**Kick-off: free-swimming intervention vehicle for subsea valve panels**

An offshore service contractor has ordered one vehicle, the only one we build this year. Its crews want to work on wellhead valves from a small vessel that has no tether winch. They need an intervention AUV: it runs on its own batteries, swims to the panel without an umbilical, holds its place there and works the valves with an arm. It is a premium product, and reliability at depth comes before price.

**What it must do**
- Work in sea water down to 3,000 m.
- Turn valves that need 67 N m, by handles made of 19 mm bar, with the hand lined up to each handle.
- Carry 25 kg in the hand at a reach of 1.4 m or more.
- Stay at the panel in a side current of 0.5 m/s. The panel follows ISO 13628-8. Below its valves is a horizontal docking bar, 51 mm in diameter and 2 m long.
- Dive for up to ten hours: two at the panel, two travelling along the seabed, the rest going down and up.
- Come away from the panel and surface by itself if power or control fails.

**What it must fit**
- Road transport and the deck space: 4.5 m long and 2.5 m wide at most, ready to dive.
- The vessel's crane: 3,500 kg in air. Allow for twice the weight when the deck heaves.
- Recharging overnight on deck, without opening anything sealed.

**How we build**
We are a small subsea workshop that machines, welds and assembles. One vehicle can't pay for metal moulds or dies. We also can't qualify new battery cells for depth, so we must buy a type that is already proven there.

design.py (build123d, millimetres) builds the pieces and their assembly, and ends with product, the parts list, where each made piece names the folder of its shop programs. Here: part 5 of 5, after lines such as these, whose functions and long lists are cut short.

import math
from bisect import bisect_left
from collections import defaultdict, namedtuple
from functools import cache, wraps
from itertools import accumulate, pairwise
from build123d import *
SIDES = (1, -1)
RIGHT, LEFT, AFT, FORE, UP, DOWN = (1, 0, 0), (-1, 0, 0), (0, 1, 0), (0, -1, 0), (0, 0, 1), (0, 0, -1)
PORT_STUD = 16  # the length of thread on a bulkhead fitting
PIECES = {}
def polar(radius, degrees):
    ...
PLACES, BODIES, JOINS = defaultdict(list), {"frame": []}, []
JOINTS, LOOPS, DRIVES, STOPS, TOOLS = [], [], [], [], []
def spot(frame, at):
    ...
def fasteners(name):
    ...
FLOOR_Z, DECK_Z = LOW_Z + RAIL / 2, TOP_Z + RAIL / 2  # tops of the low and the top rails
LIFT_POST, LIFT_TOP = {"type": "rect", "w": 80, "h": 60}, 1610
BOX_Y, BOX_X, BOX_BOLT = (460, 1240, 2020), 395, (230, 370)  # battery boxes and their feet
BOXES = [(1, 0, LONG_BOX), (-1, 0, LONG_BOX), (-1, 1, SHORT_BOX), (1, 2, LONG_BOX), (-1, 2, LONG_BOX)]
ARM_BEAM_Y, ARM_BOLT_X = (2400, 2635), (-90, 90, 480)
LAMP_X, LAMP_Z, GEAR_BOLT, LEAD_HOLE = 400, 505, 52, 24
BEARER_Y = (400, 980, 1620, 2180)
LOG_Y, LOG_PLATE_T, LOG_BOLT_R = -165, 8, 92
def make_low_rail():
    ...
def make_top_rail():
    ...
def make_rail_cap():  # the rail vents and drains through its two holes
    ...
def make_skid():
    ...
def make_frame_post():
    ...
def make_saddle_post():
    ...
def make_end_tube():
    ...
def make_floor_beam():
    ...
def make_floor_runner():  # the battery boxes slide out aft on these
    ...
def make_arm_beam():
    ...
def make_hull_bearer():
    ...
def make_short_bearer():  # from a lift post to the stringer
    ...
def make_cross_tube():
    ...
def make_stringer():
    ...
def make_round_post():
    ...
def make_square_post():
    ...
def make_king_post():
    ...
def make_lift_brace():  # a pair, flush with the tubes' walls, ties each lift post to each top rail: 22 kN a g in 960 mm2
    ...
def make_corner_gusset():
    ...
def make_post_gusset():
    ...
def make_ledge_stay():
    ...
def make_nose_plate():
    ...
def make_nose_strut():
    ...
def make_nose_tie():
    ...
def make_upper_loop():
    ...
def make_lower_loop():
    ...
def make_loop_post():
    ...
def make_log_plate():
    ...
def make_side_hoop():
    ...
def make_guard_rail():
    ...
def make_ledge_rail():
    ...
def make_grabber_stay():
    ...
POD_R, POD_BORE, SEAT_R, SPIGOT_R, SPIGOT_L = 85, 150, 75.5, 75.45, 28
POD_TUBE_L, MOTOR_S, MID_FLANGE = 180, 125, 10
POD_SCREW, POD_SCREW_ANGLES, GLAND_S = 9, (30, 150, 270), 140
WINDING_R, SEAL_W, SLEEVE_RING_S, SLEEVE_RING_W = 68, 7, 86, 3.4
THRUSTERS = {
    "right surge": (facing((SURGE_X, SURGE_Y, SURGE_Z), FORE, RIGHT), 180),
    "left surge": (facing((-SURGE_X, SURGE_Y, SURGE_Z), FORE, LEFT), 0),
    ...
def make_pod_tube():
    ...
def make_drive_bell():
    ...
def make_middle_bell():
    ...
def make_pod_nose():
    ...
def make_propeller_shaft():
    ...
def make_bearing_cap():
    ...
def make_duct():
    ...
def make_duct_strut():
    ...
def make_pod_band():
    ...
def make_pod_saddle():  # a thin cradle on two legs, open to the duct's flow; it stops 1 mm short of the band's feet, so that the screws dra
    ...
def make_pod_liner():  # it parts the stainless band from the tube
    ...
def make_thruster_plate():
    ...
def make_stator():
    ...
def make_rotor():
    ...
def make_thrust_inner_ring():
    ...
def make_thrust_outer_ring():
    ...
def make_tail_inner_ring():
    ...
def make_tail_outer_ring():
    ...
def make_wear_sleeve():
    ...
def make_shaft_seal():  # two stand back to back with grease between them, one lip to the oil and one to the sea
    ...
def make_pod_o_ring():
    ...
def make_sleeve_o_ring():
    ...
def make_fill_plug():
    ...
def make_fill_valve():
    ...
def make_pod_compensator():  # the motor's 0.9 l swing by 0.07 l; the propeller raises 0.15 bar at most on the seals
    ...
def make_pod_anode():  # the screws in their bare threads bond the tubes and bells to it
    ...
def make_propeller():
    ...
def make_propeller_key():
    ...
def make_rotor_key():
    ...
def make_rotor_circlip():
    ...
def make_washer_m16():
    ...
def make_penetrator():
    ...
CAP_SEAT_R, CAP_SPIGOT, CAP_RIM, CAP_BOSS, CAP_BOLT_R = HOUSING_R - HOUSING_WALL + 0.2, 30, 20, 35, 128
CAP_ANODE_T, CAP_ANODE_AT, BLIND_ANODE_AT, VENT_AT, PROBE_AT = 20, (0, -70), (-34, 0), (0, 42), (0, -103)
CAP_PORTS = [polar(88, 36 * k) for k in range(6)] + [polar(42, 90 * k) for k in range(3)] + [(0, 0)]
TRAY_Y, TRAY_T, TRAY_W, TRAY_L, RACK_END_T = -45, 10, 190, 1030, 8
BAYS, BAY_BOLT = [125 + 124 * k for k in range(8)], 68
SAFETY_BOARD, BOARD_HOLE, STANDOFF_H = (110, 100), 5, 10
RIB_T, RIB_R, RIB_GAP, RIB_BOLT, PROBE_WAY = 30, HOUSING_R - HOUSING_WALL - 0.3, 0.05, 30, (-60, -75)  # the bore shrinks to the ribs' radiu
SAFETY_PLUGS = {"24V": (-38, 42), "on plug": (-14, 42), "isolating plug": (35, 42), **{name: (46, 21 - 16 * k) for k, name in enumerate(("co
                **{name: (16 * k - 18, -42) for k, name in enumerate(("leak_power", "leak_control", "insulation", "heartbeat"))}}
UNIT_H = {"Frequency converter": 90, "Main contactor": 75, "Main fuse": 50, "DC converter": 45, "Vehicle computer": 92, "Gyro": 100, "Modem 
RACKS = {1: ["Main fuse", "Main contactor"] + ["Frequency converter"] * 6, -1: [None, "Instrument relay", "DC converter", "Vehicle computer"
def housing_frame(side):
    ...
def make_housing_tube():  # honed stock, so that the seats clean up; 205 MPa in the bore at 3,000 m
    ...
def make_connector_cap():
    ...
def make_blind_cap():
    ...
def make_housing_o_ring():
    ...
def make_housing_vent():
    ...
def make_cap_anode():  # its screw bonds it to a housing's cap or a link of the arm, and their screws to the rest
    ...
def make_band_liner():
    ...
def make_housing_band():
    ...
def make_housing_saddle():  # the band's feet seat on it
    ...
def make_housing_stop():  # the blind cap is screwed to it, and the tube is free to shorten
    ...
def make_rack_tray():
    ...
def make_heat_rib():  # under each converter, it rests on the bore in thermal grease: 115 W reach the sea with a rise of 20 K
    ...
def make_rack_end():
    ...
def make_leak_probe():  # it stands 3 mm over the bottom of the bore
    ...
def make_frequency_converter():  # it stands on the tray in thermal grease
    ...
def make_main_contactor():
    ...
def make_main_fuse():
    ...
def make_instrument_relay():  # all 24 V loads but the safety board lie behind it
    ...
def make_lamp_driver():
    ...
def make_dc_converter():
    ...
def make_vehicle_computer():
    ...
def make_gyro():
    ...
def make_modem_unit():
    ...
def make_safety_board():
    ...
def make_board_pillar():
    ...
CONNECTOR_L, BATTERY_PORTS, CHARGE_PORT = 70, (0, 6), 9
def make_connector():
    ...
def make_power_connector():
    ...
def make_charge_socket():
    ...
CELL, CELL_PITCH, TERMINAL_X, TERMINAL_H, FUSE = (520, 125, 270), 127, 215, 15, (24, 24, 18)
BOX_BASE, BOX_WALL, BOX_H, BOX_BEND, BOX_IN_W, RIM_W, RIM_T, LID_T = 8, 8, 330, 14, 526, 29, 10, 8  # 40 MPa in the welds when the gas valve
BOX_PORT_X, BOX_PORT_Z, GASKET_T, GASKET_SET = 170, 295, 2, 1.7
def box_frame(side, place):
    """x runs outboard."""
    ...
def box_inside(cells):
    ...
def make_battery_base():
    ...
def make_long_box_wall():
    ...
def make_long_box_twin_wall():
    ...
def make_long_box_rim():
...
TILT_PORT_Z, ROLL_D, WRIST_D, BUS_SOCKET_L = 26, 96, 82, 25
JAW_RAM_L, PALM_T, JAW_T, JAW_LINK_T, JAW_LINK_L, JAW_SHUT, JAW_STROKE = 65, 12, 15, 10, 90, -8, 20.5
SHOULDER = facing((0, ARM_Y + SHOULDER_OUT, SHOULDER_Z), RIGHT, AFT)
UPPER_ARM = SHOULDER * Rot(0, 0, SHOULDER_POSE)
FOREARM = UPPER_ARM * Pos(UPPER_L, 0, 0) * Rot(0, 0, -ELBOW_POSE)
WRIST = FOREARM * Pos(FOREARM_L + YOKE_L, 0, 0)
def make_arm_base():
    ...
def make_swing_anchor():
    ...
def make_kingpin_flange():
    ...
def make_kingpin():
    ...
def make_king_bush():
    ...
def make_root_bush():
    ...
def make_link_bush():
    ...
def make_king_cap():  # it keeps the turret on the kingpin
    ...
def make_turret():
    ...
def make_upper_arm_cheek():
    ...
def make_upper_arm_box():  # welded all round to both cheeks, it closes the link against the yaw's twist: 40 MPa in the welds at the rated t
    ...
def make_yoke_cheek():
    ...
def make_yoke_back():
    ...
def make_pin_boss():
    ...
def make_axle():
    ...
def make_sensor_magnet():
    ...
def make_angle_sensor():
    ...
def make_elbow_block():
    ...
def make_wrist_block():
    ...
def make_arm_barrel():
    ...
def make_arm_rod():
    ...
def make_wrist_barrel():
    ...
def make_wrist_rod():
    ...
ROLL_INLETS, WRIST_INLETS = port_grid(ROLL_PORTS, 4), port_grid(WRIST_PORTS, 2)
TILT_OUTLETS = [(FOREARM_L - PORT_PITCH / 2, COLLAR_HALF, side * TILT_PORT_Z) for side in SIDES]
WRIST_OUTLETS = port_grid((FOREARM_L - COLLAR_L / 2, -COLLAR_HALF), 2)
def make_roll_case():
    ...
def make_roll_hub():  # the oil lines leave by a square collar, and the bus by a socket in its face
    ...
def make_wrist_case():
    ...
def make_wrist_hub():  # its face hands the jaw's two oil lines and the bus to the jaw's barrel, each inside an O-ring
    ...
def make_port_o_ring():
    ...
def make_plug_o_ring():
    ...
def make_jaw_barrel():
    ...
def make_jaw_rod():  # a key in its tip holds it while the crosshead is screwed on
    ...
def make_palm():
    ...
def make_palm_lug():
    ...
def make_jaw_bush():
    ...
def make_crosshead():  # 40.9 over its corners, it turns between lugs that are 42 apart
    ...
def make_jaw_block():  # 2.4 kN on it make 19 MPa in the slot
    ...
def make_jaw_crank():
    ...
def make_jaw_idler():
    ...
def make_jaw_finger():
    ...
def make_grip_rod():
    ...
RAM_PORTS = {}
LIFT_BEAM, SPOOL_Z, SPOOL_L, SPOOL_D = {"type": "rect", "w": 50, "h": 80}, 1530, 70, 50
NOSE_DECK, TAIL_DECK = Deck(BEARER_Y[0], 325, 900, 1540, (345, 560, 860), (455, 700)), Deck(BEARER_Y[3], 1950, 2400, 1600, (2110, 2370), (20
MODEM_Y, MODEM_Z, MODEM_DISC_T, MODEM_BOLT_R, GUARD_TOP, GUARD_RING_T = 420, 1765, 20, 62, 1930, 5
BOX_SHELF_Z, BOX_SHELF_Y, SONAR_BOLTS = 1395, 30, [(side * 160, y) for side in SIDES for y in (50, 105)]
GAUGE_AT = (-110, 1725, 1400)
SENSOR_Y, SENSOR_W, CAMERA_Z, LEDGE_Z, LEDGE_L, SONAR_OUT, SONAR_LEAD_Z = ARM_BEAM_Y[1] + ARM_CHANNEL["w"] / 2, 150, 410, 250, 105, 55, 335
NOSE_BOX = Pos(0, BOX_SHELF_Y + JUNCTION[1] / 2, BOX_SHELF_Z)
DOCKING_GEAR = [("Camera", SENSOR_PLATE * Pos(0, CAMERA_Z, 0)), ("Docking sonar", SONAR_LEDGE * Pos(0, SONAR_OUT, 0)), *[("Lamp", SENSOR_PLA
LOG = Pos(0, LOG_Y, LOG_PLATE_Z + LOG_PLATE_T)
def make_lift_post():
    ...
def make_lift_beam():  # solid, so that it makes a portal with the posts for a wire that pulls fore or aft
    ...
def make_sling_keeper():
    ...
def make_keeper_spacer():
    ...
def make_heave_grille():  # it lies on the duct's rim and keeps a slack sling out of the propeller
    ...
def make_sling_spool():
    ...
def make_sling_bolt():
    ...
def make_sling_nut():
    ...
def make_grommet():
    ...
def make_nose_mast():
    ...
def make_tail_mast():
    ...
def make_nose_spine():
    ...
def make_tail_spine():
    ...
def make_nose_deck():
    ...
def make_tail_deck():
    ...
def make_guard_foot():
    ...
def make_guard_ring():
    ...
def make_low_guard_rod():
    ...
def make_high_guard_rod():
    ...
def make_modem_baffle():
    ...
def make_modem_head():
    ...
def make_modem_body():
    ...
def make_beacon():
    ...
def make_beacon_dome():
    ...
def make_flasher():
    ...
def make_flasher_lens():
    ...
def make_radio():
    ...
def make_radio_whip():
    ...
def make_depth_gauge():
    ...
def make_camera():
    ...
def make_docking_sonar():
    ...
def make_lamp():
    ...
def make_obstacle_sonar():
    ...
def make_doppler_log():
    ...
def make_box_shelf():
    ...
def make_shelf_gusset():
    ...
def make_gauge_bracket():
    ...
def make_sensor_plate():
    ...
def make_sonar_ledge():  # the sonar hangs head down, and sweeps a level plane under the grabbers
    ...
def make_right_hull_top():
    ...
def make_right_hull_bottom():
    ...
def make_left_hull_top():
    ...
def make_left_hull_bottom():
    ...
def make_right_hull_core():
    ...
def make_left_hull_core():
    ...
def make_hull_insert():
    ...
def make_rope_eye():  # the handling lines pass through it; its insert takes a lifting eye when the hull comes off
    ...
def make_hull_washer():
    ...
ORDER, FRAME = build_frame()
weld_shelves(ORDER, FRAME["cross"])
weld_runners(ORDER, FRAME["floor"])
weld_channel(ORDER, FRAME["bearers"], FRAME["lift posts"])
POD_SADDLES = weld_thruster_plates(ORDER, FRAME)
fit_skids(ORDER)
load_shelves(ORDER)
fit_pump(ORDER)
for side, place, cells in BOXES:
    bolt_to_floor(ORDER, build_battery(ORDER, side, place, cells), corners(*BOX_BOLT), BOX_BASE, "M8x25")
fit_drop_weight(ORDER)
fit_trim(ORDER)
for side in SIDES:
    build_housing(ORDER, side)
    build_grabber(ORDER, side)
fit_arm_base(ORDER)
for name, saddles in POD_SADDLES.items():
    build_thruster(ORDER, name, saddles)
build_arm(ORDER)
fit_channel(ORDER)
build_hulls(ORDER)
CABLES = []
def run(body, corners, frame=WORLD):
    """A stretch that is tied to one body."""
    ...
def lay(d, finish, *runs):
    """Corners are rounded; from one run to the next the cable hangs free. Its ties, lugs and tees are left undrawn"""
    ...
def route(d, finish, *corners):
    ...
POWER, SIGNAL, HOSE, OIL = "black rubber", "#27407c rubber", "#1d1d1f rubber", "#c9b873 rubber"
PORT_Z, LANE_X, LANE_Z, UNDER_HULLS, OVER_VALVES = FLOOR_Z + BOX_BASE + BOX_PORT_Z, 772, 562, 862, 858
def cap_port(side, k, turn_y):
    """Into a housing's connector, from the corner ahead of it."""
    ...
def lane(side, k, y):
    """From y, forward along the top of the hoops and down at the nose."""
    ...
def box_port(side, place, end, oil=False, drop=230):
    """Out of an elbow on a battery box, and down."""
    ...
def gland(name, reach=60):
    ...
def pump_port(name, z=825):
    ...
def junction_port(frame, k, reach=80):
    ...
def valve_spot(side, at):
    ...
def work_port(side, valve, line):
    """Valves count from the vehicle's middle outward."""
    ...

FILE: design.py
def lay_power():
    route(16, POWER, *box_port(1, 0, -1, drop=150), (720, 70, 150), (824, 70, 190), *cap_port(1, 0, 70))
    route(16, POWER, *box_port(1, 0, 1), (600, 1240, 230), *box_port(1, 2, -1)[::-1])
    route(16, POWER, *box_port(1, 2, 1), *box_port(-1, 2, 1)[::-1])
    route(16, POWER, *box_port(-1, 2, -1, drop=260), (-676, 1520, 260), (-676, 960, 260), *box_port(-1, 0, 1, drop=260)[::-1])
    route(16, POWER, *box_port(-1, 0, -1, drop=130), (-400, 70, 112), (870, 55, 112), *cap_port(1, 6, 55))
    route(12, SIGNAL, *cap_port(1, 8, 50)[::-1], (930, 50, 135), (-930, 50, 135), *cap_port(-1, 6, 50))
    x, y, _ = gland("right surge")[0]
    route(12, POWER, *gland("right surge"), *lane(1, 3, y - 120), *cap_port(1, 4, 85))
    route(12, POWER, *gland("left surge"), *lane(-1, 3, y - 120)[:2], (-817, 85, 455), (-600, 70, 455), (841, 70, 455), *cap_port(1, 1, 70))
    route(12, POWER, *gland("nose sway", 56), (-95, 345, UNDER_HULLS), (660, 345, UNDER_HULLS), (660, 345, 590), *lane(1, 4, 250), *cap_port(1, 2, 70))
    route(12, POWER, *gland("tail sway", 56), (-95, 2240, UNDER_HULLS), (660, 2240, UNDER_HULLS), (660, 2270, 590), (LANE_X, 2250, 570), *lane(1, 0, 2100), *cap_port(1, 3, 85))
    x, y, _ = gland("heave")[1]
    route(12, POWER, *gland("heave"), (x, y, UNDER_HULLS), (x, 1565, UNDER_HULLS), (660, 1565, UNDER_HULLS), (660, 1540, 580), *lane(1, 1, 1500), *cap_port(1, 5, 85))
    route(12, POWER, *pump_port("power"), (660, 1130, 825), (660, 1130, 580), *lane(1, 2, 1080), *cap_port(1, 7, 85))
    for end, port, z in ((-1, 5, 200), (1, 8, 175)):
        y = box_port(-1, 1, end)[0][1]
        route(12, POWER, *box_port(-1, 1, end, drop=z), (-678, y + end * 25, z), (-678, 75, z), (cap_port(-1, port, 75)[0][0], 75, z), *cap_port(-1, port, 75))


def lay_signals():
    under_deck = NOSE_BOX.position.Z + JUNCTION_PORT_Z
    spare = [(-628 - 1.6 * k, 670 + y, 645 + z) for k, (y, z) in enumerate(polar(140, 180 + 45 * k) for k in range(24))]  # three turns hang behind the front post
    route(12, SIGNAL, *junction_port(NOSE_BOX, 0, 70)[::-1], (-100, 470, UNDER_HULLS), (-626, 470, UNDER_HULLS), *spare, (-668, 490, 600), (-790, 470, 580), *lane(-1, 5, 350), *cap_port(-1, 4, 70))
    route(8, SIGNAL, (0, MODEM_Y, MODEM_Z + MODEM_DISC_T - 160), (0, MODEM_Y, 1600), (0, NOSE_DECK.leads[0], 1575), (0, NOSE_DECK.leads[0], 1465), (-20, 510, under_deck), *junction_port(NOSE_BOX, 1, 90))
    route(8, SIGNAL, (0, NOSE_DECK.leads[1], NOSE_DECK.top - 40), (0, NOSE_DECK.leads[1], under_deck), *junction_port(NOSE_BOX, 2, 150))
    route(8, SIGNAL, (80, 155, BOX_SHELF_Z - 65), (80, 470, BOX_SHELF_Z - 65), *junction_port(NOSE_BOX, 3))
    route(12, SIGNAL, *junction_port(TAIL_BOX, 3)[::-1], (-135, 428, 575), (-540, 428, 575), (-620, 505, 575), (-790, 505, 575), *lane(-1, 6, 420), *cap_port(-1, 3, 70))
    route(8, SIGNAL, *pump_port("data", 810), (160, 1170, 810), (160, 1300, 582), *junction_port(TAIL_BOX, 2, 200))
    route(8, SIGNAL, (*GAUGE_AT[:2], GAUGE_AT[2] - 40), (*GAUGE_AT[:2], 900), (-70, 1690, 620), *junction_port(TAIL_BOX, 1, 135))
    for y in TAIL_DECK.leads:
        route(8, SIGNAL, (0, y, TAIL_DECK.top - 40), (0, y, 1500), (-60, y, 1450), (-60, 2120, 1380), (-60, 2120, UNDER_HULLS), (-60, 1740, UNDER_HULLS), (-90, 1700, 590), *junction_port(TAIL_BOX, 0, 115))
    between = sum(ARM_BEAM_Y) / 2
    for k, (name, seat) in enumerate(DOCKING_GEAR):
        x, _, z = socket_end = spot(seat, (0, 0, -40))
        y, level = between + 12 * k - 18, SONAR_LEAD_Z if name == "Docking sonar" else z
        lead = [socket_end, *[(x, socket_end[1], level)] * (level != z), (x, y, level), *[(x, y, LAMP_Z)] * (level != LAMP_Z)]
        route(10, SIGNAL, *lead, (-660, y, LAMP_Z), (-660, y, 590), (-LANE_X, y - 60, 575), *lane(-1, 0, 2300), *cap_port(-1, 2, 85))
    for side in SIDES:
        x, y, z = valve_spot(side, (0, side * COVER_PORT_Y, COVER_Z + CONNECTOR_L))
        route(10, SIGNAL, (x, y, z), (x, y, OVER_VALVES), (-660, y, OVER_VALVES), (-660, y, 580), *lane(-1, 1, 1750), *cap_port(-1, 1, 85))
    route(10, SIGNAL, spot(LOG, (0, 0, 125)), (0, LOG_Y, 290), (0, 62, 290), (-700, 62, 270), (-912, 62, 240), *cap_port(-1, 7, 62))
    y, z = BOX_Y[1] + RELEASE_UNIT_Y, FLOOR_Z + RELEASE_T + RELEASE_UNIT_H + 30
    route(6, SIGNAL, (0, BOX_Y[1], FLOOR_Z + RELEASE_T + HOOK_H + 30), (0, BOX_Y[1], z + 35), (0, y + RELEASE_PLUG, z + 35), (0, y + RELEASE_PLUG, z))
    route(6, SIGNAL, (0, y - RELEASE_PLUG, z), (0, y - RELEASE_PLUG, z + 35), (0, 1020, z + 35), (-75, 930, 155), (-75, 65, 155), (-1000, 65, 155), *cap_port(-1, 0, 65))


def wire(d, frame, *corners, finish=POWER):
    """Inside a box or housing."""
    lay(d, finish, run("frame", corners, frame))


def wire_battery(side, place, cells):
    """The blocks lie head to tail and are linked in series between the two connectors."""
    frame, z, end = box_frame(side, place), BOX_BASE + CELL[2] + 8, box_inside(cells) / 2 + BOX_WALL - PORT_STUD
    rows = [(k - (cells - 1) / 2) * CELL_PITCH for k in range(cells)]
    for k, (a, b) in enumerate(pairwise(rows)):
        x = TERMINAL_X * (1 if k % 2 else -1)
        wire(10, frame, (x, a + 10, z), (x, b - 10, z))
    post, port = TERMINAL_X - 10, BOX_PORT_X
    first, last, between, level = rows[0], rows[-1], rows[-1] - CELL_PITCH / 2, BOX_BASE + BOX_PORT_Z
    wire(10, frame, (TERMINAL_X - FUSE[0] / 2, first, level), (port, first, level), (port, -end, level))
    start = [(-post, last, z), (-port, last, z), (-port, between, z), (port, between, z)] if cells % 2 else [(post, last, z)]
    wire(10, frame, *start, (port, last, z), (port, last + 25, level), (port, end, level))


def from_cap(k):
    return [(*CAP_PORTS[k], PORT_STUD - CAP_BOSS), (*CAP_PORTS[k], CAP_SPIGOT + 25)]


def onto_unit(side, bay, x, along=0, over=80):
    return [(x, over, BAYS[bay] + along), (x, TRAY_Y + UNIT_H[RACKS[side][bay]], BAYS[bay] + along)]


def link_units(side, d, x, bays, finish=POWER):
    """From unit to unit, over their tops."""
    for a, b in pairwise(bays):
        wire(d, housing_frame(side), *onto_unit(side, a, x, 25, 88)[::-1], *onto_unit(side, b, x, -25, 88), finish=finish)


def wire_probes(side, *onward):
    """Both leak probes of a housing, under the tray and up past its edge."""
    (_, y), start, edge = PROBE_AT, CAP_SPIGOT + RACK_END_T + 12, TRAY_W / 2 + 4
    for tip, lead in ((start, 20), (start + TRAY_L - 24, -16)):
        wire(3, housing_frame(side), (0, y, tip), (0, y, tip + lead), (*PROBE_WAY, tip + lead), (*PROBE_WAY, 90), (-edge + 4, -60, 90), (-edge, -52, 90), (-edge, 0, 90), *onward, finish=SIGNAL)


def wire_power_housing():
    frame, converters = housing_frame(1), range(2, 8)
    wire(10, frame, *from_cap(0), (70, 55, 75), *onto_unit(1, 0, 30, -25, 55))
    link_units(1, 10, 30, range(8))
    wire(10, frame, *from_cap(6), (-45, 88, 110), *onto_unit(1, 2, -45, -25, 88))
    link_units(1, 10, -45, converters)
    for bay, port in zip(converters, (4, 1, 2, 3, 5, 7)):
        x = 9 * bay - 50
        wire(8, frame, *from_cap(port), (x, 102, 110), *onto_unit(1, bay, x, 0, 102))
    wire(4, frame, *from_cap(8), (-15, 55, 75), *onto_unit(1, 0, -15, -25, 55), finish=SIGNAL)
    link_units(1, 4, 20, range(8), SIGNAL)
    wire(6, frame, *from_cap(CHARGE_PORT), (5, 40, 62), *onto_unit(1, 0, 5, -25, 40))
    wire_probes(1, *from_cap(8)[::-1])


def wire_control_housing():
    frame, top = housing_frame(-1), TRAY_Y + STANDOFF_H + 8

    def into_plug(name):
        x, y = SAFETY_PLUGS[name]
        return [(x, top + 35, BAYS[0] - y), (x, top, BAYS[0] - y)]

    for port, name in ((5, "24V"), (8, "24V"), (4, "on plug"), (4, "isolating plug"), (6, "contactor"), (6, "leak_power"), (6, "insulation"), (0, "release"), (1, "dump_valve")):
        wire(3, frame, *from_cap(port), *into_plug(name), finish=SIGNAL)
    wire_probes(-1, *into_plug("leak_control"))
    wire(3, frame, *into_plug("heartbeat")[::-1], (40, 70, BAYS[1]), *onto_unit(-1, 3, 40, -45, 70), finish=SIGNAL)
    wire(3, frame, *into_plug("relay")[::-1], (20, 45, BAYS[1] - 60), *onto_unit(-1, 1, 15, -30, 45), finish=SIGNAL)
    for port, x in ((5, -30), (8, -20), (CHARGE_PORT, -10)):  # the charging socket lies on the battery's side of the relay
        wire(6, frame, *from_cap(port), (x, 45, 110), *onto_unit(-1, 1, x, -25, 45))
    link_units(-1, 6, 30, range(1, 8))
    link_units(-1, 4, -35, range(3, 8), SIGNAL)
    for k, (port, bay) in enumerate(((6, 3), (1, 3), (3, 3), (2, 4), (4, 4), (7, 4), (4, 6), (2, 7))):
        x = 7 * k - 27
        wire(5, frame, *from_cap(port), (x, 100, 110), *onto_unit(-1, bay, x, 0, 100), finish=SIGNAL)


def wire_boxes():
    for frame in (NOSE_BOX, TAIL_BOX):
        for end, x in [(1, x) for x in JUNCTION_PORT_X] + [(-1, JUNCTION_PORT_X[2])]:
            wire(6, frame, (x, end * (JUNCTION[1] / 2 - PORT_STUD), JUNCTION_PORT_Z), (x, end * 100, JUNCTION_PORT_Z), (0.7 * x, end * 55, 40), (0.7 * x, end * 22, 40), finish=SIGNAL)
    top = VALVE_BLOCK[2] + STANDOFF_H + 8
    for side in SIDES:
        frame, stud_tip = SHELVES["Valve shelf"] * valve_box_frame(side), COVER_Z - PORT_STUD
        x, y = VALVE_BOARD_X + BUS_PLUG[0] + 4, BUS_PLUG[1]
        wire(4, frame, (0, side * COVER_PORT_Y, stud_tip), (0, side * COVER_PORT_Y, top + 70), (x, y, top + 30), (x, y, top), finish=SIGNAL)
        for k, ((x, y), valve) in enumerate(zip(COIL_PLUGS, VALVE_Y)):
            x, z = VALVE_BOARD_X + x, top + 14 + 4 * k
            source = [(0, side * COVER_PORT_Y, stud_tip), (x, side * COVER_PORT_Y, z)] if (side, k) == DUMP_VALVE else [(x, y + 2.5, top), (x, y + 2.5, z)]
            wire(3, frame, *source, (x, valve, z), (VALVE_X - COIL_D / 2, valve, z), finish=SIGNAL)
    for mount, clock in THRUSTERS.values():
        wire(6, mount * Rot(0, 0, clock) * Pos(0, 0, MOTOR_S + GLAND_S), (0, POD_R - 10, 0), (0, WINDING_R, 0))


def lay_oil():
    def compensator(k):
        x, y, z = spot(SHELVES["Compensator shelf"], (*COMPENSATOR_AT[k], COMPENSATOR_H))
        return [(x, y, z), (x, y, z + 35), (x + 80, y + 60 * k + 10, z + 35)]

    for side, place, _ in BOXES:
        feeds = 1 if place == 0 else -1
        x, y, z = spot(FORE_SHELVES[feeds], DRUM_NIPPLE)
        port, lane_x = box_port(side, place, hosed_end(place), True, 310), feeds * 65
        route(10, OIL, (x, y, z), (x, y, z + 45), (lane_x, y, z + 45), (lane_x, y, 310), (lane_x, port[0][1], 310), *port[::-1])
    for side in SIDES:
        x, y, z = valve_spot(side, (-35, -side * COVER_PORT_Y, COVER_Z + 22))
        route(10, OIL, *compensator(1), (-170, 1500, 700), (-170, 1680, 700), (x, 1720, z), (x, y, z))
    route(10, OIL, *compensator(0), (-170, 1060, 885), (150, 1130, 885), *pump_port("oil", 840)[::-1])
    nose, tail = ([spot(box * JUNCTION_OIL, (out, 0, 22)) for out in (reach, 35)] for box, reach in ((NOSE_BOX, 280), (TAIL_BOX, 190)))
    route(10, OIL, *compensator(1)[:2], (-150, 1085, 885), (-120, 1040, 650), (-120, 800, 650), (120, 600, 700), (*nose[0][:2], 812), *nose)
    route(10, OIL, *compensator(1), (*tail[0][:2], 800), *tail)
    for name, (across, z), x in zip(("pressure", "return"), GALLERIES, (490, 520)):
        inlet, outlet, next_inlet = (valve_spot(side, (across, end * (VALVE_BLOCK[1] / 2 + NIPPLE_L), z)) for side, end in ((1, -1), (1, 1), (-1, -1)))
        route(14, HOSE, *pump_port(name, 830), (x, 1550, 790), (x, 1700, 790), (x, 1740, inlet[2]), (x, *inlet[1:]), inlet)
        route(14, HOSE, outlet, next_inlet)


def tee_to_dump(line, at):
    """From a work port of the dump valve to a tee in the hose that shuts a claw or the jaw."""
    port, _ = work_port(1, 3, line)
    x, y, z = at
    route(6, HOSE, port, (port[0], y + 32, port[2]), (x, y + 32, z), at)


def lay_second_dump():
    """Its hoses join the first one's; the claws' does so ahead of the tee with the check valves."""
    frame = SHELVES["Valve shelf"] * Pos(*SECOND_DUMP_AT, 0)
    claws, back, jaw, coil = (spot(frame, Vector(at) + Vector(out) * SECOND_DUMP_REACH) for at, out in SECOND_DUMP_PORTS.values())
    (x, y, z), (_, _, jaw_z) = (work_port(1, 3, line)[0] for line in (0, 1))
    low = claws[2]
    route(6, HOSE, claws, (claws[0], y + 28, low), (x, y + 28, low), (x, y + 28, z))
    _, return_y, return_z = valve_spot(1, (VALVE_X, 0, GALLERIES[1][1]))
    route(6, HOSE, back, (back[0], y + 58, low), (40, y + 58, low), (40, return_y, return_z))
    tee_y, tee_z = work_port(-1, 3, 0)[1][1] + 32, jaw_z + (650 - jaw_z) * (x - jaw[0]) / (2 * x)
    route(6, HOSE, jaw, (jaw[0], jaw[1], 665), (jaw[0], tee_y, 665), (jaw[0], tee_y, tee_z))
    x, y, z = valve_spot(1, (0, COVER_PORT_Y, COVER_Z + CONNECTOR_L))
    route(6, SIGNAL, (x, y, z), (x, y, OVER_VALVES - 10), (coil[0], coil[1], OVER_VALVES - 10), coil)


def lay_grabber_hoses(side):
    frame, body = grabber_frame(side), f"{'right' if side > 0 else 'left'} grabber"
    base, eye, claw = BASE_PIN_AT + SLIDE_CYLINDER.tail + 8, BASE_PIN_AT + SLIDE_CYLINDER.closed + EYE_R, CLAW_FRONT + CLAW_FLOOR - 10
    for line, y in enumerate((-4, 4)):
        for valve, spread in ((5, 1), (4, 2.6)):
            x, z = side * (LANE_X + 15 + 9 * line), 640 - 20 * valve + 9 * line + 60
            port = [spot(frame, (along, y * spread, -31)) for along in (-90 - 20 * spread, base)]
            lead = work_port(side, valve, line)
            route(6, HOSE, *lead, (side * 480, lead[1][1], z), (x, lead[1][1], z), (x, 1680, z - 20), (x, port[0][1], 575), (x, port[0][1], 440), *port)
            if (valve, line) == (4, 0):
                tee_to_dump(0, tuple((Vector(lead[1]) + Vector(side * 480, lead[1][1], z)) / 2))
        lay(6, HOSE, run(body, [(eye, 2 * y, 0), (claw, 2 * y, 0)], frame))
    x, y, z = valve_spot(side, (0, side * COVER_PORT_Y, COVER_Z + CONNECTOR_L))
    socket_end, lane_x = [spot(frame, (along, 0, 22)) for along in (-70, base - 8)], side * (LANE_X + 35)
    route(6, SIGNAL, (x, y, z), (x, y, OVER_VALVES - 10), (side * 660, y, OVER_VALVES - 10), (side * 660, y, 650), (lane_x, y - 60, 600), (lane_x, socket_end[0][1], 600), (lane_x, socket_end[0][1], 440), *socket_end)
    lay(6, SIGNAL, run(body, [(eye, 0, 10), (claw, 0, 10)], frame))


def hose_end(port, lead):
    """From so far outside a hose end on the arm, into it."""
    x, y, z = port
    return [(x, y + math.copysign(NIPPLE_L + out, y), z) for out in (lead, 0)]


def lay_arm_hoses():
    """The bundle crosses the yaw over the kingpin, in a bight, and the shoulder's pitch on the side that only closes from the stowed pose."""
    def into_ram(joint, line, side):
        x = (line - 0.5) * PORT_PITCH
        return run(f"{joint} barrel", [(x, 55, side), (x, 55, 0), (x, 0, 0)], RAM_PORTS[joint])

    for k, (name, side, valve) in enumerate([("swing", 1, 0), ("lift", 1, 1), ("fold", 1, 2), ("roll", -1, 0), ("tilt", -1, 1), ("spin", -1, 2), ("jaw", -1, 3)]):
        for line in (0, 1):
            z, up, middle = 58 + 8 * k, 8 * line, 8 * k - 28
            lead = work_port(side, valve, line)
            climb = [*lead, (lead[0][0], lead[1][1], 690 + 8 * k), (z + 70, 2090, 790 + up), (z + 70, 2260, 800 + up), (z + 70, 2400, 825 + up)]
            if (name, line) == ("jaw", 0):
                tee_to_dump(1, (*climb[1][:2], 650))
            if name == "swing":
                x = (line - 0.5) * PORT_PITCH
                lay(6, HOSE, run("frame", [*climb, (z + 200, 2560, 825 + up)]), run("swing barrel", [(x, 90, 60), (x, 90, 0), (x, 0, 0)], RAM_PORTS[name]))
                continue
            over_king = [(-SHOULDER_OUT - 10, 110 + up, middle), (-SHOULDER_OUT, 80 + up, middle), (-SHOULDER_OUT + 15, 50 + up, middle), (-90 + up, 10, z), (-80 + up, -110 + up, z)]
            runs = [run("frame", [*climb, (z, 2470, 825 + up), (z, 2500, 885 + up)])]
            if name == "lift":
                runs += [run("turret", [*over_king, (-40, -170 + up, z)], SHOULDER), into_ram(name, line, -z)]
            else:
                runs.append(run("turret", [*over_king, (20, -110 + up, z)], SHOULDER))
                if name == "fold":
                    runs += [run("upper arm", [(120, 20 + up, z), (120, 110 + up, z)], UPPER_ARM), into_ram(name, line, z - 20)]
                else:
                    runs += [run("upper arm", [(170, up, z), (480, 60 + up, z), (520, 80 + up, z)], UPPER_ARM),
                             run("forearm", [(60, 125 + up, z), (110, 115 + up, z), *hose_end(ROLL_INLETS[2 * (k - 3) + line], 45 - 10 * line)], FOREARM)]
            lay(6, HOSE, *runs)
    for line, port in enumerate(TILT_OUTLETS):
        lay(6, HOSE, run("yoke", hose_end(port, 45)[::-1], FOREARM), into_ram("tilt", line, -port[2]))
    for k, outlet in enumerate(WRIST_OUTLETS):  # they cross the wrist's pitch on its axis, beside the cheek
        z, start = LINK_W / 2 + 8 + 8 * k, [(x - FOREARM_L - YOKE_L, y, across) for x, y, across in hose_end(outlet, 45 - 15 * (k % 2))[::-1]]
        lay(6, HOSE, run("yoke", [*start, (-100, -90, z), (-40, 0, z), (0, 0, z)], WRIST), run("wrist", [(40, -110, z), *hose_end(WRIST_INLETS[k], 30 + 15 * (k % 2))], WRIST))


def lay_arm_bus():
    tip, clear = -LINK_W / 2 - 30, -LINK_W / 2 - 60
    x, y, z = valve_spot(1, (0, COVER_PORT_Y, COVER_Z + CONNECTOR_L))
    king = [(-SHOULDER_OUT, TURRET_TOP + up, 0) for up in (70, 30)]
    lay(6, SIGNAL, run("frame", [(x, y, z), (x, y, OVER_VALVES - 10), (110, 2090, 795), (110, 2260, 800), (125, 2400, 830), (40, 2480, 840)]), run("turret", king, SHOULDER))
    lay(6, SIGNAL, run("turret", [*king[::-1], (-100, 30, -70)], SHOULDER), run("upper arm", [(0, 0, clear), (0, 0, tip)], UPPER_ARM))
    lay(6, SIGNAL, run("upper arm", [(0, 0, tip), (0, 0, clear), (100, 0, clear), (180, 0, -LINK_W / 2 - 8), (420, 0, -LINK_W / 2 - 8), (500, 0, clear), (UPPER_L, 0, clear), (UPPER_L, 0, tip)], UPPER_ARM))
    lay(6, SIGNAL, run("upper arm", [(UPPER_L, 0, tip), (UPPER_L, 0, clear)], UPPER_ARM), run("forearm", [(ROLL_PORTS[0], 0, -100), (ROLL_PORTS[0], 0, -60)], FOREARM))
    lay(6, SIGNAL, run("yoke", [(BUS_SOCKET_L - YOKE_L, 0, 0), (-125, 0, 0), (-120, -70, -25), (-80, -70, clear), (0, 0, clear), (0, 0, tip)], WRIST))
    lay(6, SIGNAL, run("yoke", [(0, 0, tip), (0, 0, clear)], WRIST), run("wrist", [(WRIST_PORTS[0], 0, -95), (WRIST_PORTS[0], 0, -53)], WRIST))


def lay_slings():
    """Four round slings of 3 t, each from under its spool to the crane's hook; a lashing gathers each pair over its post."""
    middle, rise, d = (BEARER_Y[1] + BEARER_Y[2]) / 2, 1000, 40
    x, r, gathered = (LIFT_POST["w"] + SPOOL_L) / 2, (SPOOL_D + d) / 2, 170
    for y in BEARER_Y[1:3]:
        lean = Pos(0, y, SPOOL_Z) * Rot(-math.degrees(math.atan2(middle - y, rise)), 0, 0)
        for side in SIDES:
            leg = [(x, r, -r), (x, r, r), (x / 2, d / 2, gathered), (d / 2, d / 2, math.hypot(rise, middle - y))]
            lay(d, "#c3172b fabric", run("frame", [(side * a, k * b, c) for k in SIDES for a, b, c in leg[::-k]], lean))
        wide, deep = x / 2 + d / 2 + 3, d + 3
        lay(8, "white fabric", run("frame", [(a, b, gathered + 20) for a, b in ((0, deep), (wide, deep), (wide, -deep), (-wide, -deep), (-wide, deep), (-1, deep))], lean))


lay_power()
lay_signals()
for box in BOXES:
    wire_battery(*box)
wire_power_housing()
wire_control_housing()
wire_boxes()
lay_oil()
for side in SIDES:
    lay_grabber_hoses(side)
lay_arm_hoses()
lay_arm_bus()
lay_second_dump()
lay_slings()


if __name__ == "__main__":
    assembly = Compound(children=[
        *[at * make_low_rail() for at in PLACES["Low rail"]],  # Low rail
        *[at * make_floor_beam() for at in PLACES["Floor beam"]],  # Floor beam
        *[at * make_end_tube() for at in PLACES["End tube"]],  # End tube
        *[at * make_frame_post() for at in PLACES["Frame post"]],  # Frame post
        *[at * make_grabber_stay() for at in PLACES["Grabber stay"]],  # Grabber stay
        *[at * make_saddle_post() for at in PLACES["Saddle post"]],  # Saddle post
        *[at * make_housing_saddle() for at in PLACES["Housing saddle"]],  # Housing saddle
        *[at * make_housing_stop() for at in PLACES["Housing stop"]],  # Housing stop
        *[at * make_nose_strut() for at in PLACES["Nose strut"]],  # Nose strut
        *[at * make_top_rail() for at in PLACES["Top rail"]],  # Top rail
        *[at * make_nose_tie() for at in PLACES["Nose tie"]],  # Nose tie
        *[at * make_cross_tube() for at in PLACES["Cross tube"]],  # Cross tube
        *[at * make_arm_beam() for at in PLACES["Arm beam"]],  # Arm beam
        *[at * make_sensor_plate() for at in PLACES["Sensor plate"]],  # Sensor plate
        *[at * make_sonar_ledge() for at in PLACES["Sonar ledge"]],  # Sonar ledge
        *[at * make_nose_plate() for at in PLACES["Nose plate"]],  # Nose plate
        *[at * make_lower_loop() for at in PLACES["Lower loop"]],  # Lower loop
        *[at * make_log_plate() for at in PLACES["Log plate"]],  # Log plate
        *[at * make_upper_loop() for at in PLACES["Upper loop"]],  # Upper loop
        *[at * make_loop_post() for at in PLACES["Loop post"]],  # Loop post
        *[at * make_lift_post() for at in PLACES["Lift post"]],  # Lift post
        *[at * make_rail_cap() for at in PLACES["Rail cap"]],  # Rail cap
        *[at * make_corner_gusset() for at in PLACES["Corner gusset"]],  # Corner gusset
        *[at * make_side_hoop() for at in PLACES["Side hoop"]],  # Side hoop
        *[at * make_guard_rail() for at in PLACES["Guard rail"]],  # Guard rail
        *[at * make_ledge_rail() for at in PLACES["Ledge rail"]],  # Ledge rail
        *[at * make_ledge_stay() for at in PLACES["Ledge stay"]],  # Ledge stay

        *[at * make_round_post() for at in PLACES["Round post"]],  # Round post
        *[at * make_square_post() for at in PLACES["Square post"]],  # Square post
        *[at * make_post_gusset() for at in PLACES["Post gusset"]],  # Post gusset
        *[at * make_stringer() for at in PLACES["Stringer"]],  # Stringer
        *[at * make_short_bearer() for at in PLACES["Short bearer"]],  # Short bearer
        *[at * make_lift_brace() for at in PLACES["Lift brace"]],  # Lift brace
        *[at * make_hull_bearer() for at in PLACES["Hull bearer"]],  # Hull bearer
        *[at * make_pump_shelf() for at in PLACES["Pump shelf"]],  # Pump shelf
        *[at * make_compensator_shelf() for at in PLACES["Compensator shelf"]],  # Compensator shelf
        *[at * make_valve_shelf() for at in PLACES["Valve shelf"]],  # Valve shelf
        *[at * make_fore_shelf() for at in PLACES["Fore shelf"]],  # Fore shelf
        *[at * make_floor_runner() for at in PLACES["Floor runner"]],  # Floor runner
        *[at * make_lift_beam() for at in PLACES["Lift beam"]],  # Lift beam
        *[at * make_nose_mast() for at in PLACES["Nose mast"]],  # Nose mast
        *[at * make_nose_spine() for at in PLACES["Nose spine"]],  # Nose spine
        *[at * make_tail_mast() for at in PLACES["Tail mast"]],  # Tail mast
        *[at * make_tail_spine() for at in PLACES["Tail spine"]],  # Tail spine
        *[at * make_box_shelf() for at in PLACES["Box shelf"]],  # Box shelf
        *[at * make_shelf_gusset() for at in PLACES["Shelf gusset"]],  # Shelf gusset
        *[at * make_gauge_bracket() for at in PLACES["Gauge bracket"]],  # Gauge bracket
        *[at * make_king_post() for at in PLACES["King post"]],  # King post
        *[at * make_thruster_plate() for at in PLACES["Thruster plate"]],  # Thruster plate
        *[at * make_pod_saddle() for at in PLACES["Pod saddle"]],  # Pod saddle
        *[at * make_skid() for at in PLACES["Skid"]],  # Skid
        *fasteners("Countersunk screw M5x20"),  # Countersunk screw M5x20
        *[at * make_anode() for at in PLACES["Anode"]],  # Anode
        *fasteners("Cap screw M8x35"),  # Cap screw M8x35
        *[at * make_junction_box() for at in PLACES["Junction box"]],  # Junction box
        *[at * make_terminal_block() for at in PLACES["Terminal block"]],  # Terminal block
        *fasteners("Cap screw M6x20"),  # Cap screw M6x20
        *[at * make_connector() for at in PLACES["Connector"]],  # Connector
        *[at * make_blanking_cap() for at in PLACES["Blanking cap"]],  # Blanking cap
        *[at * make_oil_port() for at in PLACES["Oil port"]],  # Oil port
        *[at * make_junction_gasket() for at in PLACES["Junction gasket"]],  # Junction gasket
        *[at * make_junction_lid() for at in PLACES["Junction lid"]],  # Junction lid
        *fasteners("Cap screw M6x25"),  # Cap screw M6x25
        *[at * make_fill_plug() for at in PLACES["Fill plug"]],  # Fill plug
        *[at * make_compensator() for at in PLACES["Compensator"]],  # Compensator
        *[at * make_battery_compensator() for at in PLACES["Battery compensator"]],  # Battery compensator
        *fasteners("Cap screw M8x20"),  # Cap screw M8x20
        *[at * make_cartridge_valve() for at in PLACES["Cartridge valve"]],  # Cartridge valve
        *[at * make_grip_valve() for at in PLACES["Grip valve"]],  # Grip valve
        *[at * make_dump_valve() for at in PLACES["Dump valve"]],  # Dump valve
        *[at * make_cartridge_o_ring() for at in PLACES["Cartridge O-ring"]],  # Cartridge O-ring
        *[at * make_valve_block() for at in PLACES["Valve block"]],  # Valve block
        *[at * make_feed_plug() for at in PLACES["Feed plug"]],  # Feed plug
        *[at * make_small_nipple() for at in PLACES["Small nipple"]],  # Small nipple
        *[at * make_large_nipple() for at in PLACES["Large nipple"]],  # Large nipple
        *[at * make_board_pillar() for at in PLACES["Board pillar"]],  # Board pillar
        *[at * make_valve_board() for at in PLACES["Valve board"]],  # Valve board
        *fasteners("Cap screw M3x6"),  # Cap screw M3x6
        *[at * make_valve_gasket() for at in PLACES["Valve gasket"]],  # Valve gasket
        *[at * make_valve_cover() for at in PLACES["Valve cover"]],  # Valve cover
        *fasteners("Cap screw M6x140"),  # Cap screw M6x140
        *fasteners("Cap screw M8x25"),  # Cap screw M8x25
        *[at * make_gallery_plug() for at in PLACES["Gallery plug"]],  # Gallery plug
        *[at * make_second_dump_valve() for at in PLACES["Second dump valve"]],  # Second dump valve
        *[at * make_pump_unit() for at in PLACES["Pump unit"]],  # Pump unit
        *fasteners("Cap screw M12x60"),  # Cap screw M12x60
        *fasteners("Lock nut M12"),  # Lock nut M12
        *[at * make_battery_base() for at in PLACES["Battery base"]],  # Battery base
        *[at * make_long_box_wall() for at in PLACES["Long box wall"]],  # Long box wall
        *[at * make_long_box_twin_wall() for at in PLACES["Long box twin wall"]],  # Long box twin wall
        *[at * make_long_box_rim() for at in PLACES["Long box rim"]],  # Long box rim
        *[at * make_battery_block() for at in PLACES["Battery block"]],  # Battery block
        *[at * make_high_chock() for at in PLACES["High chock"]],  # High chock
        *[at * make_low_chock() for at in PLACES["Low chock"]],  # Low chock
        *[at * make_long_box_fuse() for at in PLACES["Long box fuse"]],  # Long box fuse
        *fasteners("Cap screw M8x30"),  # Cap screw M8x30
        *[at * make_battery_connector() for at in PLACES["Battery connector"]],  # Battery connector
        *[at * make_bulkhead_nut() for at in PLACES["Bulkhead nut"]],  # Bulkhead nut
        *[at * make_fill_port() for at in PLACES["Fill port"]],  # Fill port
        *[at * make_fill_cap() for at in PLACES["Fill cap"]],  # Fill cap
        *[at * make_long_box_gasket() for at in PLACES["Long box gasket"]],  # Long box gasket
        *[at * make_long_box_lid() for at in PLACES["Long box lid"]],  # Long box lid
        *fasteners("Cap screw M6x16"),  # Cap screw M6x16
        *[at * make_gas_valve() for at in PLACES["Gas valve"]],  # Gas valve
        *fasteners("Lock nut M8"),  # Lock nut M8
        *[at * make_short_box_wall() for at in PLACES["Short box wall"]],  # Short box wall
        *[at * make_short_box_twin_wall() for at in PLACES["Short box twin wall"]],  # Short box twin wall
        *[at * make_short_box_rim() for at in PLACES["Short box rim"]],  # Short box rim
        *[at * make_short_box_fuse() for at in PLACES["Short box fuse"]],  # Short box fuse
        *[at * make_short_box_gasket() for at in PLACES["Short box gasket"]],  # Short box gasket
        *[at * make_short_box_lid() for at in PLACES["Short box lid"]],  # Short box lid
        *[at * make_release_beam() for at in PLACES["Release beam"]],  # Release beam
        *[at * make_weight_pin() for at in PLACES["Weight pin"]],  # Weight pin
        *[at * make_release_hook() for at in PLACES["Release hook"]],  # Release hook
        *[at * make_drop_link() for at in PLACES["Drop link"]],  # Drop link
        *fasteners("Countersunk screw M10x60"),  # Countersunk screw M10x60
        *fasteners("Cap screw M8x40"),  # Cap screw M8x40
        *[at * make_release_unit() for at in PLACES["Release unit"]],  # Release unit
        *[at * make_drop_weight() for at in PLACES["Drop weight"]],  # Drop weight
        *[at * make_trim_weight() for at in PLACES["Trim weight"]],  # Trim weight
        *fasteners("Cap screw M6x50"),  # Cap screw M6x50
        *[at * make_rack_tray() for at in PLACES["Rack tray"]],  # Rack tray
        *[at * make_rack_end() for at in PLACES["Rack end"]],  # Rack end
        *[at * make_heat_rib() for at in PLACES["Heat rib"]],  # Heat rib
        *[at * make_leak_probe() for at in PLACES["Leak probe"]],  # Leak probe
        *[at * make_connector_cap() for at in PLACES["Connector cap"]],  # Connector cap
        *[at * make_housing_o_ring() for at in PLACES["Housing O-ring"]],  # Housing O-ring
        *[at * make_power_connector() for at in PLACES["Power connector"]],  # Power connector
        *[at * make_charge_socket() for at in PLACES["Charge socket"]],  # Charge socket
        *[at * make_cap_anode() for at in PLACES["Cap anode"]],  # Cap anode
        *fasteners("Cap screw M6x30"),  # Cap screw M6x30
        *[at * make_main_fuse() for at in PLACES["Main fuse"]],  # Main fuse
        *fasteners("Cap screw M5x12"),  # Cap screw M5x12
        *[at * make_main_contactor() for at in PLACES["Main contactor"]],  # Main contactor
        *[at * make_frequency_converter() for at in PLACES["Frequency converter"]],  # Frequency converter
        *[at * make_blind_cap() for at in PLACES["Blind cap"]],  # Blind cap
        *[at * make_housing_vent() for at in PLACES["Housing vent"]],  # Housing vent
        *[at * make_band_liner() for at in PLACES["Band liner"]],  # Band liner
        *[at * make_housing_tube() for at in PLACES["Housing tube"]],  # Housing tube
        *[at * make_housing_band() for at in PLACES["Housing band"]],  # Housing band
        *[at * make_slide_barrel() for at in PLACES["Slide barrel"]],  # Slide barrel
        *[at * make_slide_rod() for at in PLACES["Slide rod"]],  # Slide rod
        *[at * make_grabber_slide() for at in PLACES["Grabber slide"]],  # Grabber slide
        *[at * make_slide_flange() for at in PLACES["Slide flange"]],  # Slide flange
        *[at * make_mouth_bush() for at in PLACES["Mouth bush"]],  # Mouth bush
        *[at * make_tail_shoe() for at in PLACES["Tail shoe"]],  # Tail shoe
        *fasteners("Cap screw M4x6"),  # Cap screw M4x6
        *fasteners("Clevis pin 16x90"),  # Clevis pin 16x90
        *[at * make_clip() for at in PLACES["Clip"]],  # Clip
        *[at * make_claw_back() for at in PLACES["Claw back"]],  # Claw back
        *[at * make_claw_cheek() for at in PLACES["Claw cheek"]],  # Claw cheek
        *[at * make_claw_barrel() for at in PLACES["Claw barrel"]],  # Claw barrel
        *[at * make_claw_rod() for at in PLACES["Claw rod"]],  # Claw rod
        *[at * make_claw_block() for at in PLACES["Claw block"]],  # Claw block
        *fasteners("Dowel pin 16x45"),  # Dowel pin 16x45
        *[at * make_claw_finger() for at in PLACES["Claw finger"]],  # Claw finger
        *[at * make_finger_bush() for at in PLACES["Finger bush"]],  # Finger bush
        *[at * make_finger_spacer() for at in PLACES["Finger spacer"]],  # Finger spacer
        *fasteners("Clevis pin 16x67"),  # Clevis pin 16x67
        *fasteners("Cap screw M10x25"),  # Cap screw M10x25
        *[at * make_grabber_guide() for at in PLACES["Grabber guide"]],  # Grabber guide
        *[at * make_side_plate() for at in PLACES["Side plate"]],  # Side plate
        *[at * make_guide_collar() for at in PLACES["Guide collar"]],  # Guide collar
        *fasteners("Cap screw M5x16"),  # Cap screw M5x16
        *[at * make_flushing_nipple() for at in PLACES["Flushing nipple"]],  # Flushing nipple
        *[at * make_guide_hatch() for at in PLACES["Guide hatch"]],  # Guide hatch
        *fasteners("Clevis pin 16x130"),  # Clevis pin 16x130
        *fasteners("Cap screw M12x30"),  # Cap screw M12x30
        *[at * make_safety_board() for at in PLACES["Safety board"]],  # Safety board
        *[at * make_instrument_relay() for at in PLACES["Instrument relay"]],  # Instrument relay
        *[at * make_dc_converter() for at in PLACES["DC converter"]],  # DC converter
        *[at * make_vehicle_computer() for at in PLACES["Vehicle computer"]],  # Vehicle computer
        *[at * make_gyro() for at in PLACES["Gyro"]],  # Gyro
        *[at * make_modem_unit() for at in PLACES["Modem unit"]],  # Modem unit
        *[at * make_lamp_driver() for at in PLACES["Lamp driver"]],  # Lamp driver
        *[at * make_arm_base() for at in PLACES["Arm base"]],  # Arm base
        *[at * make_swing_anchor() for at in PLACES["Swing anchor"]],  # Swing anchor
        *[at * make_kingpin() for at in PLACES["Kingpin"]],  # Kingpin
        *[at * make_sensor_magnet() for at in PLACES["Sensor magnet"]],  # Sensor magnet
        *[at * make_kingpin_flange() for at in PLACES["Kingpin flange"]],  # Kingpin flange
        *fasteners("Cap screw M12x40"),  # Cap screw M12x40
        *fasteners("Cap screw M16x50"),  # Cap screw M16x50
        *fasteners("Lock nut M16"),  # Lock nut M16
        *[at * make_drive_bell() for at in PLACES["Drive bell"]],  # Drive bell
        *[at * make_propeller_shaft() for at in PLACES["Propeller shaft"]],  # Propeller shaft
        *[at * make_thrust_outer_ring() for at in PLACES["Thrust outer ring"]],  # Thrust outer ring
        *[at * make_thrust_inner_ring() for at in PLACES["Thrust inner ring"]],  # Thrust inner ring
        *[at * make_shaft_seal() for at in PLACES["Shaft seal"]],  # Shaft seal
        *[at * make_bearing_cap() for at in PLACES["Bearing cap"]],  # Bearing cap
        *[at * make_sleeve_o_ring() for at in PLACES["Sleeve O-ring"]],  # Sleeve O-ring
        *[at * make_wear_sleeve() for at in PLACES["Wear sleeve"]],  # Wear sleeve
        *[at * make_propeller_key() for at in PLACES["Propeller key"]],  # Propeller key
        *[at * make_propeller() for at in PLACES["Propeller"]],  # Propeller
        *[at * make_washer_m16() for at in PLACES["Washer M16"]],  # Washer M16
        *[at * make_rotor_key() for at in PLACES["Rotor key"]],  # Rotor key
        *[at * make_rotor() for at in PLACES["Rotor"]],  # Rotor
        *[at * make_rotor_circlip() for at in PLACES["Rotor circlip"]],  # Rotor circlip
        *[at * make_tail_outer_ring() for at in PLACES["Tail outer ring"]],  # Tail outer ring
        *[at * make_tail_inner_ring() for at in PLACES["Tail inner ring"]],  # Tail inner ring
        *[at * make_pod_o_ring() for at in PLACES["Pod O-ring"]],  # Pod O-ring
        *[at * make_pod_tube() for at in PLACES["Pod tube"]],  # Pod tube
        *[at * make_stator() for at in PLACES["Stator"]],  # Stator
        *[at * make_penetrator() for at in PLACES["Penetrator"]],  # Penetrator
        *[at * make_middle_bell() for at in PLACES["Middle bell"]],  # Middle bell
        *[at * make_pod_compensator() for at in PLACES["Pod compensator"]],  # Pod compensator
        *[at * make_fill_valve() for at in PLACES["Fill valve"]],  # Fill valve
        *[at * make_pod_nose() for at in PLACES["Pod nose"]],  # Pod nose
        *[at * make_pod_anode() for at in PLACES["Pod anode"]],  # Pod anode
        *[at * make_pod_liner() for at in PLACES["Pod liner"]],  # Pod liner
        *[at * make_duct_strut() for at in PLACES["Duct strut"]],  # Duct strut
        *[at * make_duct() for at in PLACES["Duct"]],  # Duct
        *fasteners("Countersunk screw M8x100"),  # Countersunk screw M8x100
        *[at * make_pod_band() for at in PLACES["Pod band"]],  # Pod band
        *[at * make_turret() for at in PLACES["Turret"]],  # Turret
        *[at * make_root_bush() for at in PLACES["Root bush"]],  # Root bush
        *[at * make_king_bush() for at in PLACES["King bush"]],  # King bush
        *[at * make_king_cap() for at in PLACES["King cap"]],  # King cap
        *[at * make_angle_sensor() for at in PLACES["Angle sensor"]],  # Angle sensor
        *[at * make_arm_barrel() for at in PLACES["Arm barrel"]],  # Arm barrel
        *[at * make_arm_rod() for at in PLACES["Arm rod"]],  # Arm rod
        *fasteners("Clevis pin 16x70"),  # Clevis pin 16x70
        *[at * make_upper_arm_box() for at in PLACES["Upper arm box"]],  # Upper arm box
        *[at * make_upper_arm_cheek() for at in PLACES["Upper arm cheek"]],  # Upper arm cheek
        *[at * make_pin_boss() for at in PLACES["Pin boss"]],  # Pin boss
        *[at * make_link_bush() for at in PLACES["Link bush"]],  # Link bush
        *[at * make_axle() for at in PLACES["Axle"]],  # Axle
        *fasteners("Set screw M8x12"),  # Set screw M8x12
        *fasteners("Clevis pin 16x114"),  # Clevis pin 16x114
        *[at * make_roll_case() for at in PLACES["Roll case"]],  # Roll case
        *[at * make_roll_hub() for at in PLACES["Roll hub"]],  # Roll hub
        *[at * make_elbow_block() for at in PLACES["Elbow block"]],  # Elbow block
        *fasteners("Dowel pin 10x24"),  # Dowel pin 10x24
        *fasteners("Cap screw M10x30"),  # Cap screw M10x30
        *[at * make_yoke_back() for at in PLACES["Yoke back"]],  # Yoke back
        *[at * make_yoke_cheek() for at in PLACES["Yoke cheek"]],  # Yoke cheek
        *[at * make_wrist_case() for at in PLACES["Wrist case"]],  # Wrist case
        *[at * make_wrist_hub() for at in PLACES["Wrist hub"]],  # Wrist hub
        *[at * make_wrist_block() for at in PLACES["Wrist block"]],  # Wrist block
        *[at * make_wrist_barrel() for at in PLACES["Wrist barrel"]],  # Wrist barrel
        *[at * make_wrist_rod() for at in PLACES["Wrist rod"]],  # Wrist rod
        *[at * make_port_o_ring() for at in PLACES["Port O-ring"]],  # Port O-ring
        *[at * make_plug_o_ring() for at in PLACES["Plug O-ring"]],  # Plug O-ring
        *[at * make_jaw_barrel() for at in PLACES["Jaw barrel"]],  # Jaw barrel
        *[at * make_jaw_rod() for at in PLACES["Jaw rod"]],  # Jaw rod
        *[at * make_palm() for at in PLACES["Palm"]],  # Palm
        *[at * make_palm_lug() for at in PLACES["Palm lug"]],  # Palm lug
        *[at * make_jaw_bush() for at in PLACES["Jaw bush"]],  # Jaw bush
        *fasteners("Cap screw M8x90"),  # Cap screw M8x90
        *[at * make_crosshead() for at in PLACES["Crosshead"]],  # Crosshead
        *fasteners("Dowel pin 8x35"),  # Dowel pin 8x35
        *[at * make_jaw_block() for at in PLACES["Jaw block"]],  # Jaw block
        *[at * make_jaw_crank() for at in PLACES["Jaw crank"]],  # Jaw crank
        *fasteners("Dowel pin 10x35"),  # Dowel pin 10x35
        *[at * make_jaw_finger() for at in PLACES["Jaw finger"]],  # Jaw finger
        *[at * make_grip_rod() for at in PLACES["Grip rod"]],  # Grip rod
        *[at * make_jaw_idler() for at in PLACES["Jaw idler"]],  # Jaw idler
        *[at * make_obstacle_sonar() for at in PLACES["Obstacle sonar"]],  # Obstacle sonar
        *[at * make_nose_deck() for at in PLACES["Nose deck"]],  # Nose deck
        *fasteners("Countersunk screw M8x25"),  # Countersunk screw M8x25
        *[at * make_tail_deck() for at in PLACES["Tail deck"]],  # Tail deck
        *[at * make_grommet() for at in PLACES["Grommet"]],  # Grommet
        *[at * make_guard_foot() for at in PLACES["Guard foot"]],  # Guard foot
        *[at * make_low_guard_rod() for at in PLACES["Low guard rod"]],  # Low guard rod
        *fasteners("Cap screw M5x25"),  # Cap screw M5x25
        *[at * make_modem_baffle() for at in PLACES["Modem baffle"]],  # Modem baffle
        *fasteners("Cap screw M5x30"),  # Cap screw M5x30
        *[at * make_modem_head() for at in PLACES["Modem head"]],  # Modem head
        *[at * make_modem_body() for at in PLACES["Modem body"]],  # Modem body
        *fasteners("Cap screw M5x20"),  # Cap screw M5x20
        *[at * make_high_guard_rod() for at in PLACES["High guard rod"]],  # High guard rod
        *[at * make_guard_ring() for at in PLACES["Guard ring"]],  # Guard ring
        *[at * make_beacon() for at in PLACES["Beacon"]],  # Beacon
        *[at * make_beacon_dome() for at in PLACES["Beacon dome"]],  # Beacon dome
        *fasteners("Lock nut M6"),  # Lock nut M6
        *[at * make_flasher() for at in PLACES["Flasher"]],  # Flasher
        *[at * make_flasher_lens() for at in PLACES["Flasher lens"]],  # Flasher lens
        *[at * make_radio() for at in PLACES["Radio"]],  # Radio
        *[at * make_radio_whip() for at in PLACES["Radio whip"]],  # Radio whip
        *[at * make_depth_gauge() for at in PLACES["Depth gauge"]],  # Depth gauge
        *[at * make_camera() for at in PLACES["Camera"]],  # Camera
        *[at * make_docking_sonar() for at in PLACES["Docking sonar"]],  # Docking sonar
        *[at * make_lamp() for at in PLACES["Lamp"]],  # Lamp
        *[at * make_doppler_log() for at in PLACES["Doppler log"]],  # Doppler log
        *[at * make_heave_grille() for at in PLACES["Heave grille"]],  # Heave grille
        *[at * make_sling_spool() for at in PLACES["Sling spool"]],  # Sling spool
        *[at * make_keeper_spacer() for at in PLACES["Keeper spacer"]],  # Keeper spacer
        *[at * make_sling_keeper() for at in PLACES["Sling keeper"]],  # Sling keeper
        *fasteners("Cap screw M12x100"),  # Cap screw M12x100
        *[at * make_sling_bolt() for at in PLACES["Sling bolt"]],  # Sling bolt
        *[at * make_sling_nut() for at in PLACES["Sling nut"]],  # Sling nut
        *[at * make_right_hull_bottom() for at in PLACES["Right hull bottom"]],  # Right hull bottom
        *[at * make_right_hull_top() for at in PLACES["Right hull top"]],  # Right hull top
        *[at * make_right_hull_core() for at in PLACES["Right hull core"]],  # Right hull core
        *[at * make_hull_insert() for at in PLACES["Hull insert"]],  # Hull insert
        *[at * make_rope_eye() for at in PLACES["Rope eye"]],  # Rope eye
        *[at * make_hull_washer() for at in PLACES["Hull washer"]],  # Hull washer
        *fasteners("Cap screw M16x40"),  # Cap screw M16x40
        *[at * make_left_hull_bottom() for at in PLACES["Left hull bottom"]],  # Left hull bottom
        *[at * make_left_hull_top() for at in PLACES["Left hull top"]],  # Left hull top
        *[at * make_left_hull_core() for at in PLACES["Left hull core"]],  # Left hull core
    ])

    product = {
        "name": "ALIVE intervention AUV", "yearly": 1, "balances": True,
        "pieces": {name: PIECES[name] for name in PLACES}, "bodies": BODIES, "joins": JOINS, "joints": JOINTS, "loops": LOOPS, "stops": STOPS, "drives": DRIVES, "tools": TOOLS,
        # 240 V DC, 100 A, free of the frame and watched by the insulation monitor: four battery boxes in series, a fuse in each > main fuse > contactor
        #   > six converters (16 A, 28 A peak) > 3 x 2.5 mm2 to each thruster and the pump
        # 24 V DC, 20 A: short battery box and its fuse > control housing > instrument relay > computers, gyro, modem, sensors, valve boards, lamp driver, and the converter for 5 V and 12 V
        #   the safety board is fed ahead of the relay, through the on plug, and holds the relay's coil: with the off cap on the service socket nothing draws current
        #   each battery is charged in place, through the socket in the middle of its housing's cap
        #   link cable: contactor coil, insulation monitor, the power housing's leak probes, and the converters' CAN bus
        #   nose junction box: obstacle sonar, modem head, beacon, Ethernet, the on plug, and the isolating plug, which lies in series with the contactor's coil
        #   tail junction box: pump sensors, depth gauge, flasher, radio; beacon, flasher and release unit run on by their own batteries
        #   cables of their own: camera, docking sonar and the lamps (2 x 2 A from their driver); Doppler log; the release unit's hold line; both valve boards (22 coils of 0.3 A; one plug is spare) and both dump valves
        #   RS-485, from the valve boxes on: the arm's angle sensors, and the sensors in the slide, claw and jaw cylinders; the jaw's by the plug in the wrist's hub
        # oil, 140 bar, 8.7 l/min that the controller shares among the axes: pump > both valve blocks > a pair of hoses to each cylinder and motor
        #   poppet valves hold the claws and the jaw shut; when the safety board drops the two dump valves, either one lets all three spring open (they lie in parallel, and the claws share port A by a tee with two check valves)
        #   every cylinder and motor has port reliefs; the float-centre valves lead what they let go back to the tank, with the pump dead too
        # oil, 0.15 bar: two compensators of 10 l > battery boxes, each with a gas valve in its lid and a capped fill port; one of 3 l > pump; another > valve covers and junction boxes
        # oil, 0.3 bar: each thruster's own compensator > its motor
        "cables": CABLES, "order": ORDER,
        "show": [{"move": {name: 720 for name in THRUSTERS}, "seconds": 1, "steady": True},
                 {"move": {"right grabber": 600, "left grabber": 600, "right claw": CLAW_STROKE, "left claw": CLAW_STROKE}, "seconds": 1.2},
                 {"move": {"right claw": 0, "left claw": 0, "shoulder pitch": -15, "elbow": 60, "jaw": JAW_STROKE}, "seconds": 1},
                 {"move": {"shoulder yaw": 25, "shoulder pitch": -35, "elbow": 70, "forearm roll": 20, "wrist pitch": 30}, "seconds": 1.2},
                 {"move": {"jaw": 1.2}, "seconds": 0.5},
                 {"move": {"wrist roll": 180}, "seconds": 1.1}],
        "spec": {"size": [4000, 2200, None], "grams": 3500000, "volts": 240, "ip": 68,
                 "loads": [{"in": "Valve block-1", "bar": 140}, {"on": "Jaw finger-1", "newtons": 250}, {"joint": "wrist roll", "newton_metres": 67},
                           {"on": "Claw finger-1", "newtons": 2500, "way": list(AFT)}, {"on": "Lift post-1", "newtons": 34000, "way": list(UP)}],
                 "flows": [{"of": "oil", "bar": bar, "bore": 8, **{mouth: valve_spot(1, (x, end * (VALVE_BLOCK[1] / 2 + NIPPLE_L - 3), z)) for mouth, end in (("in", -1), ("out", 1))}}
                           for (x, z), bar in zip(GALLERIES, (140, 10))]},
    }
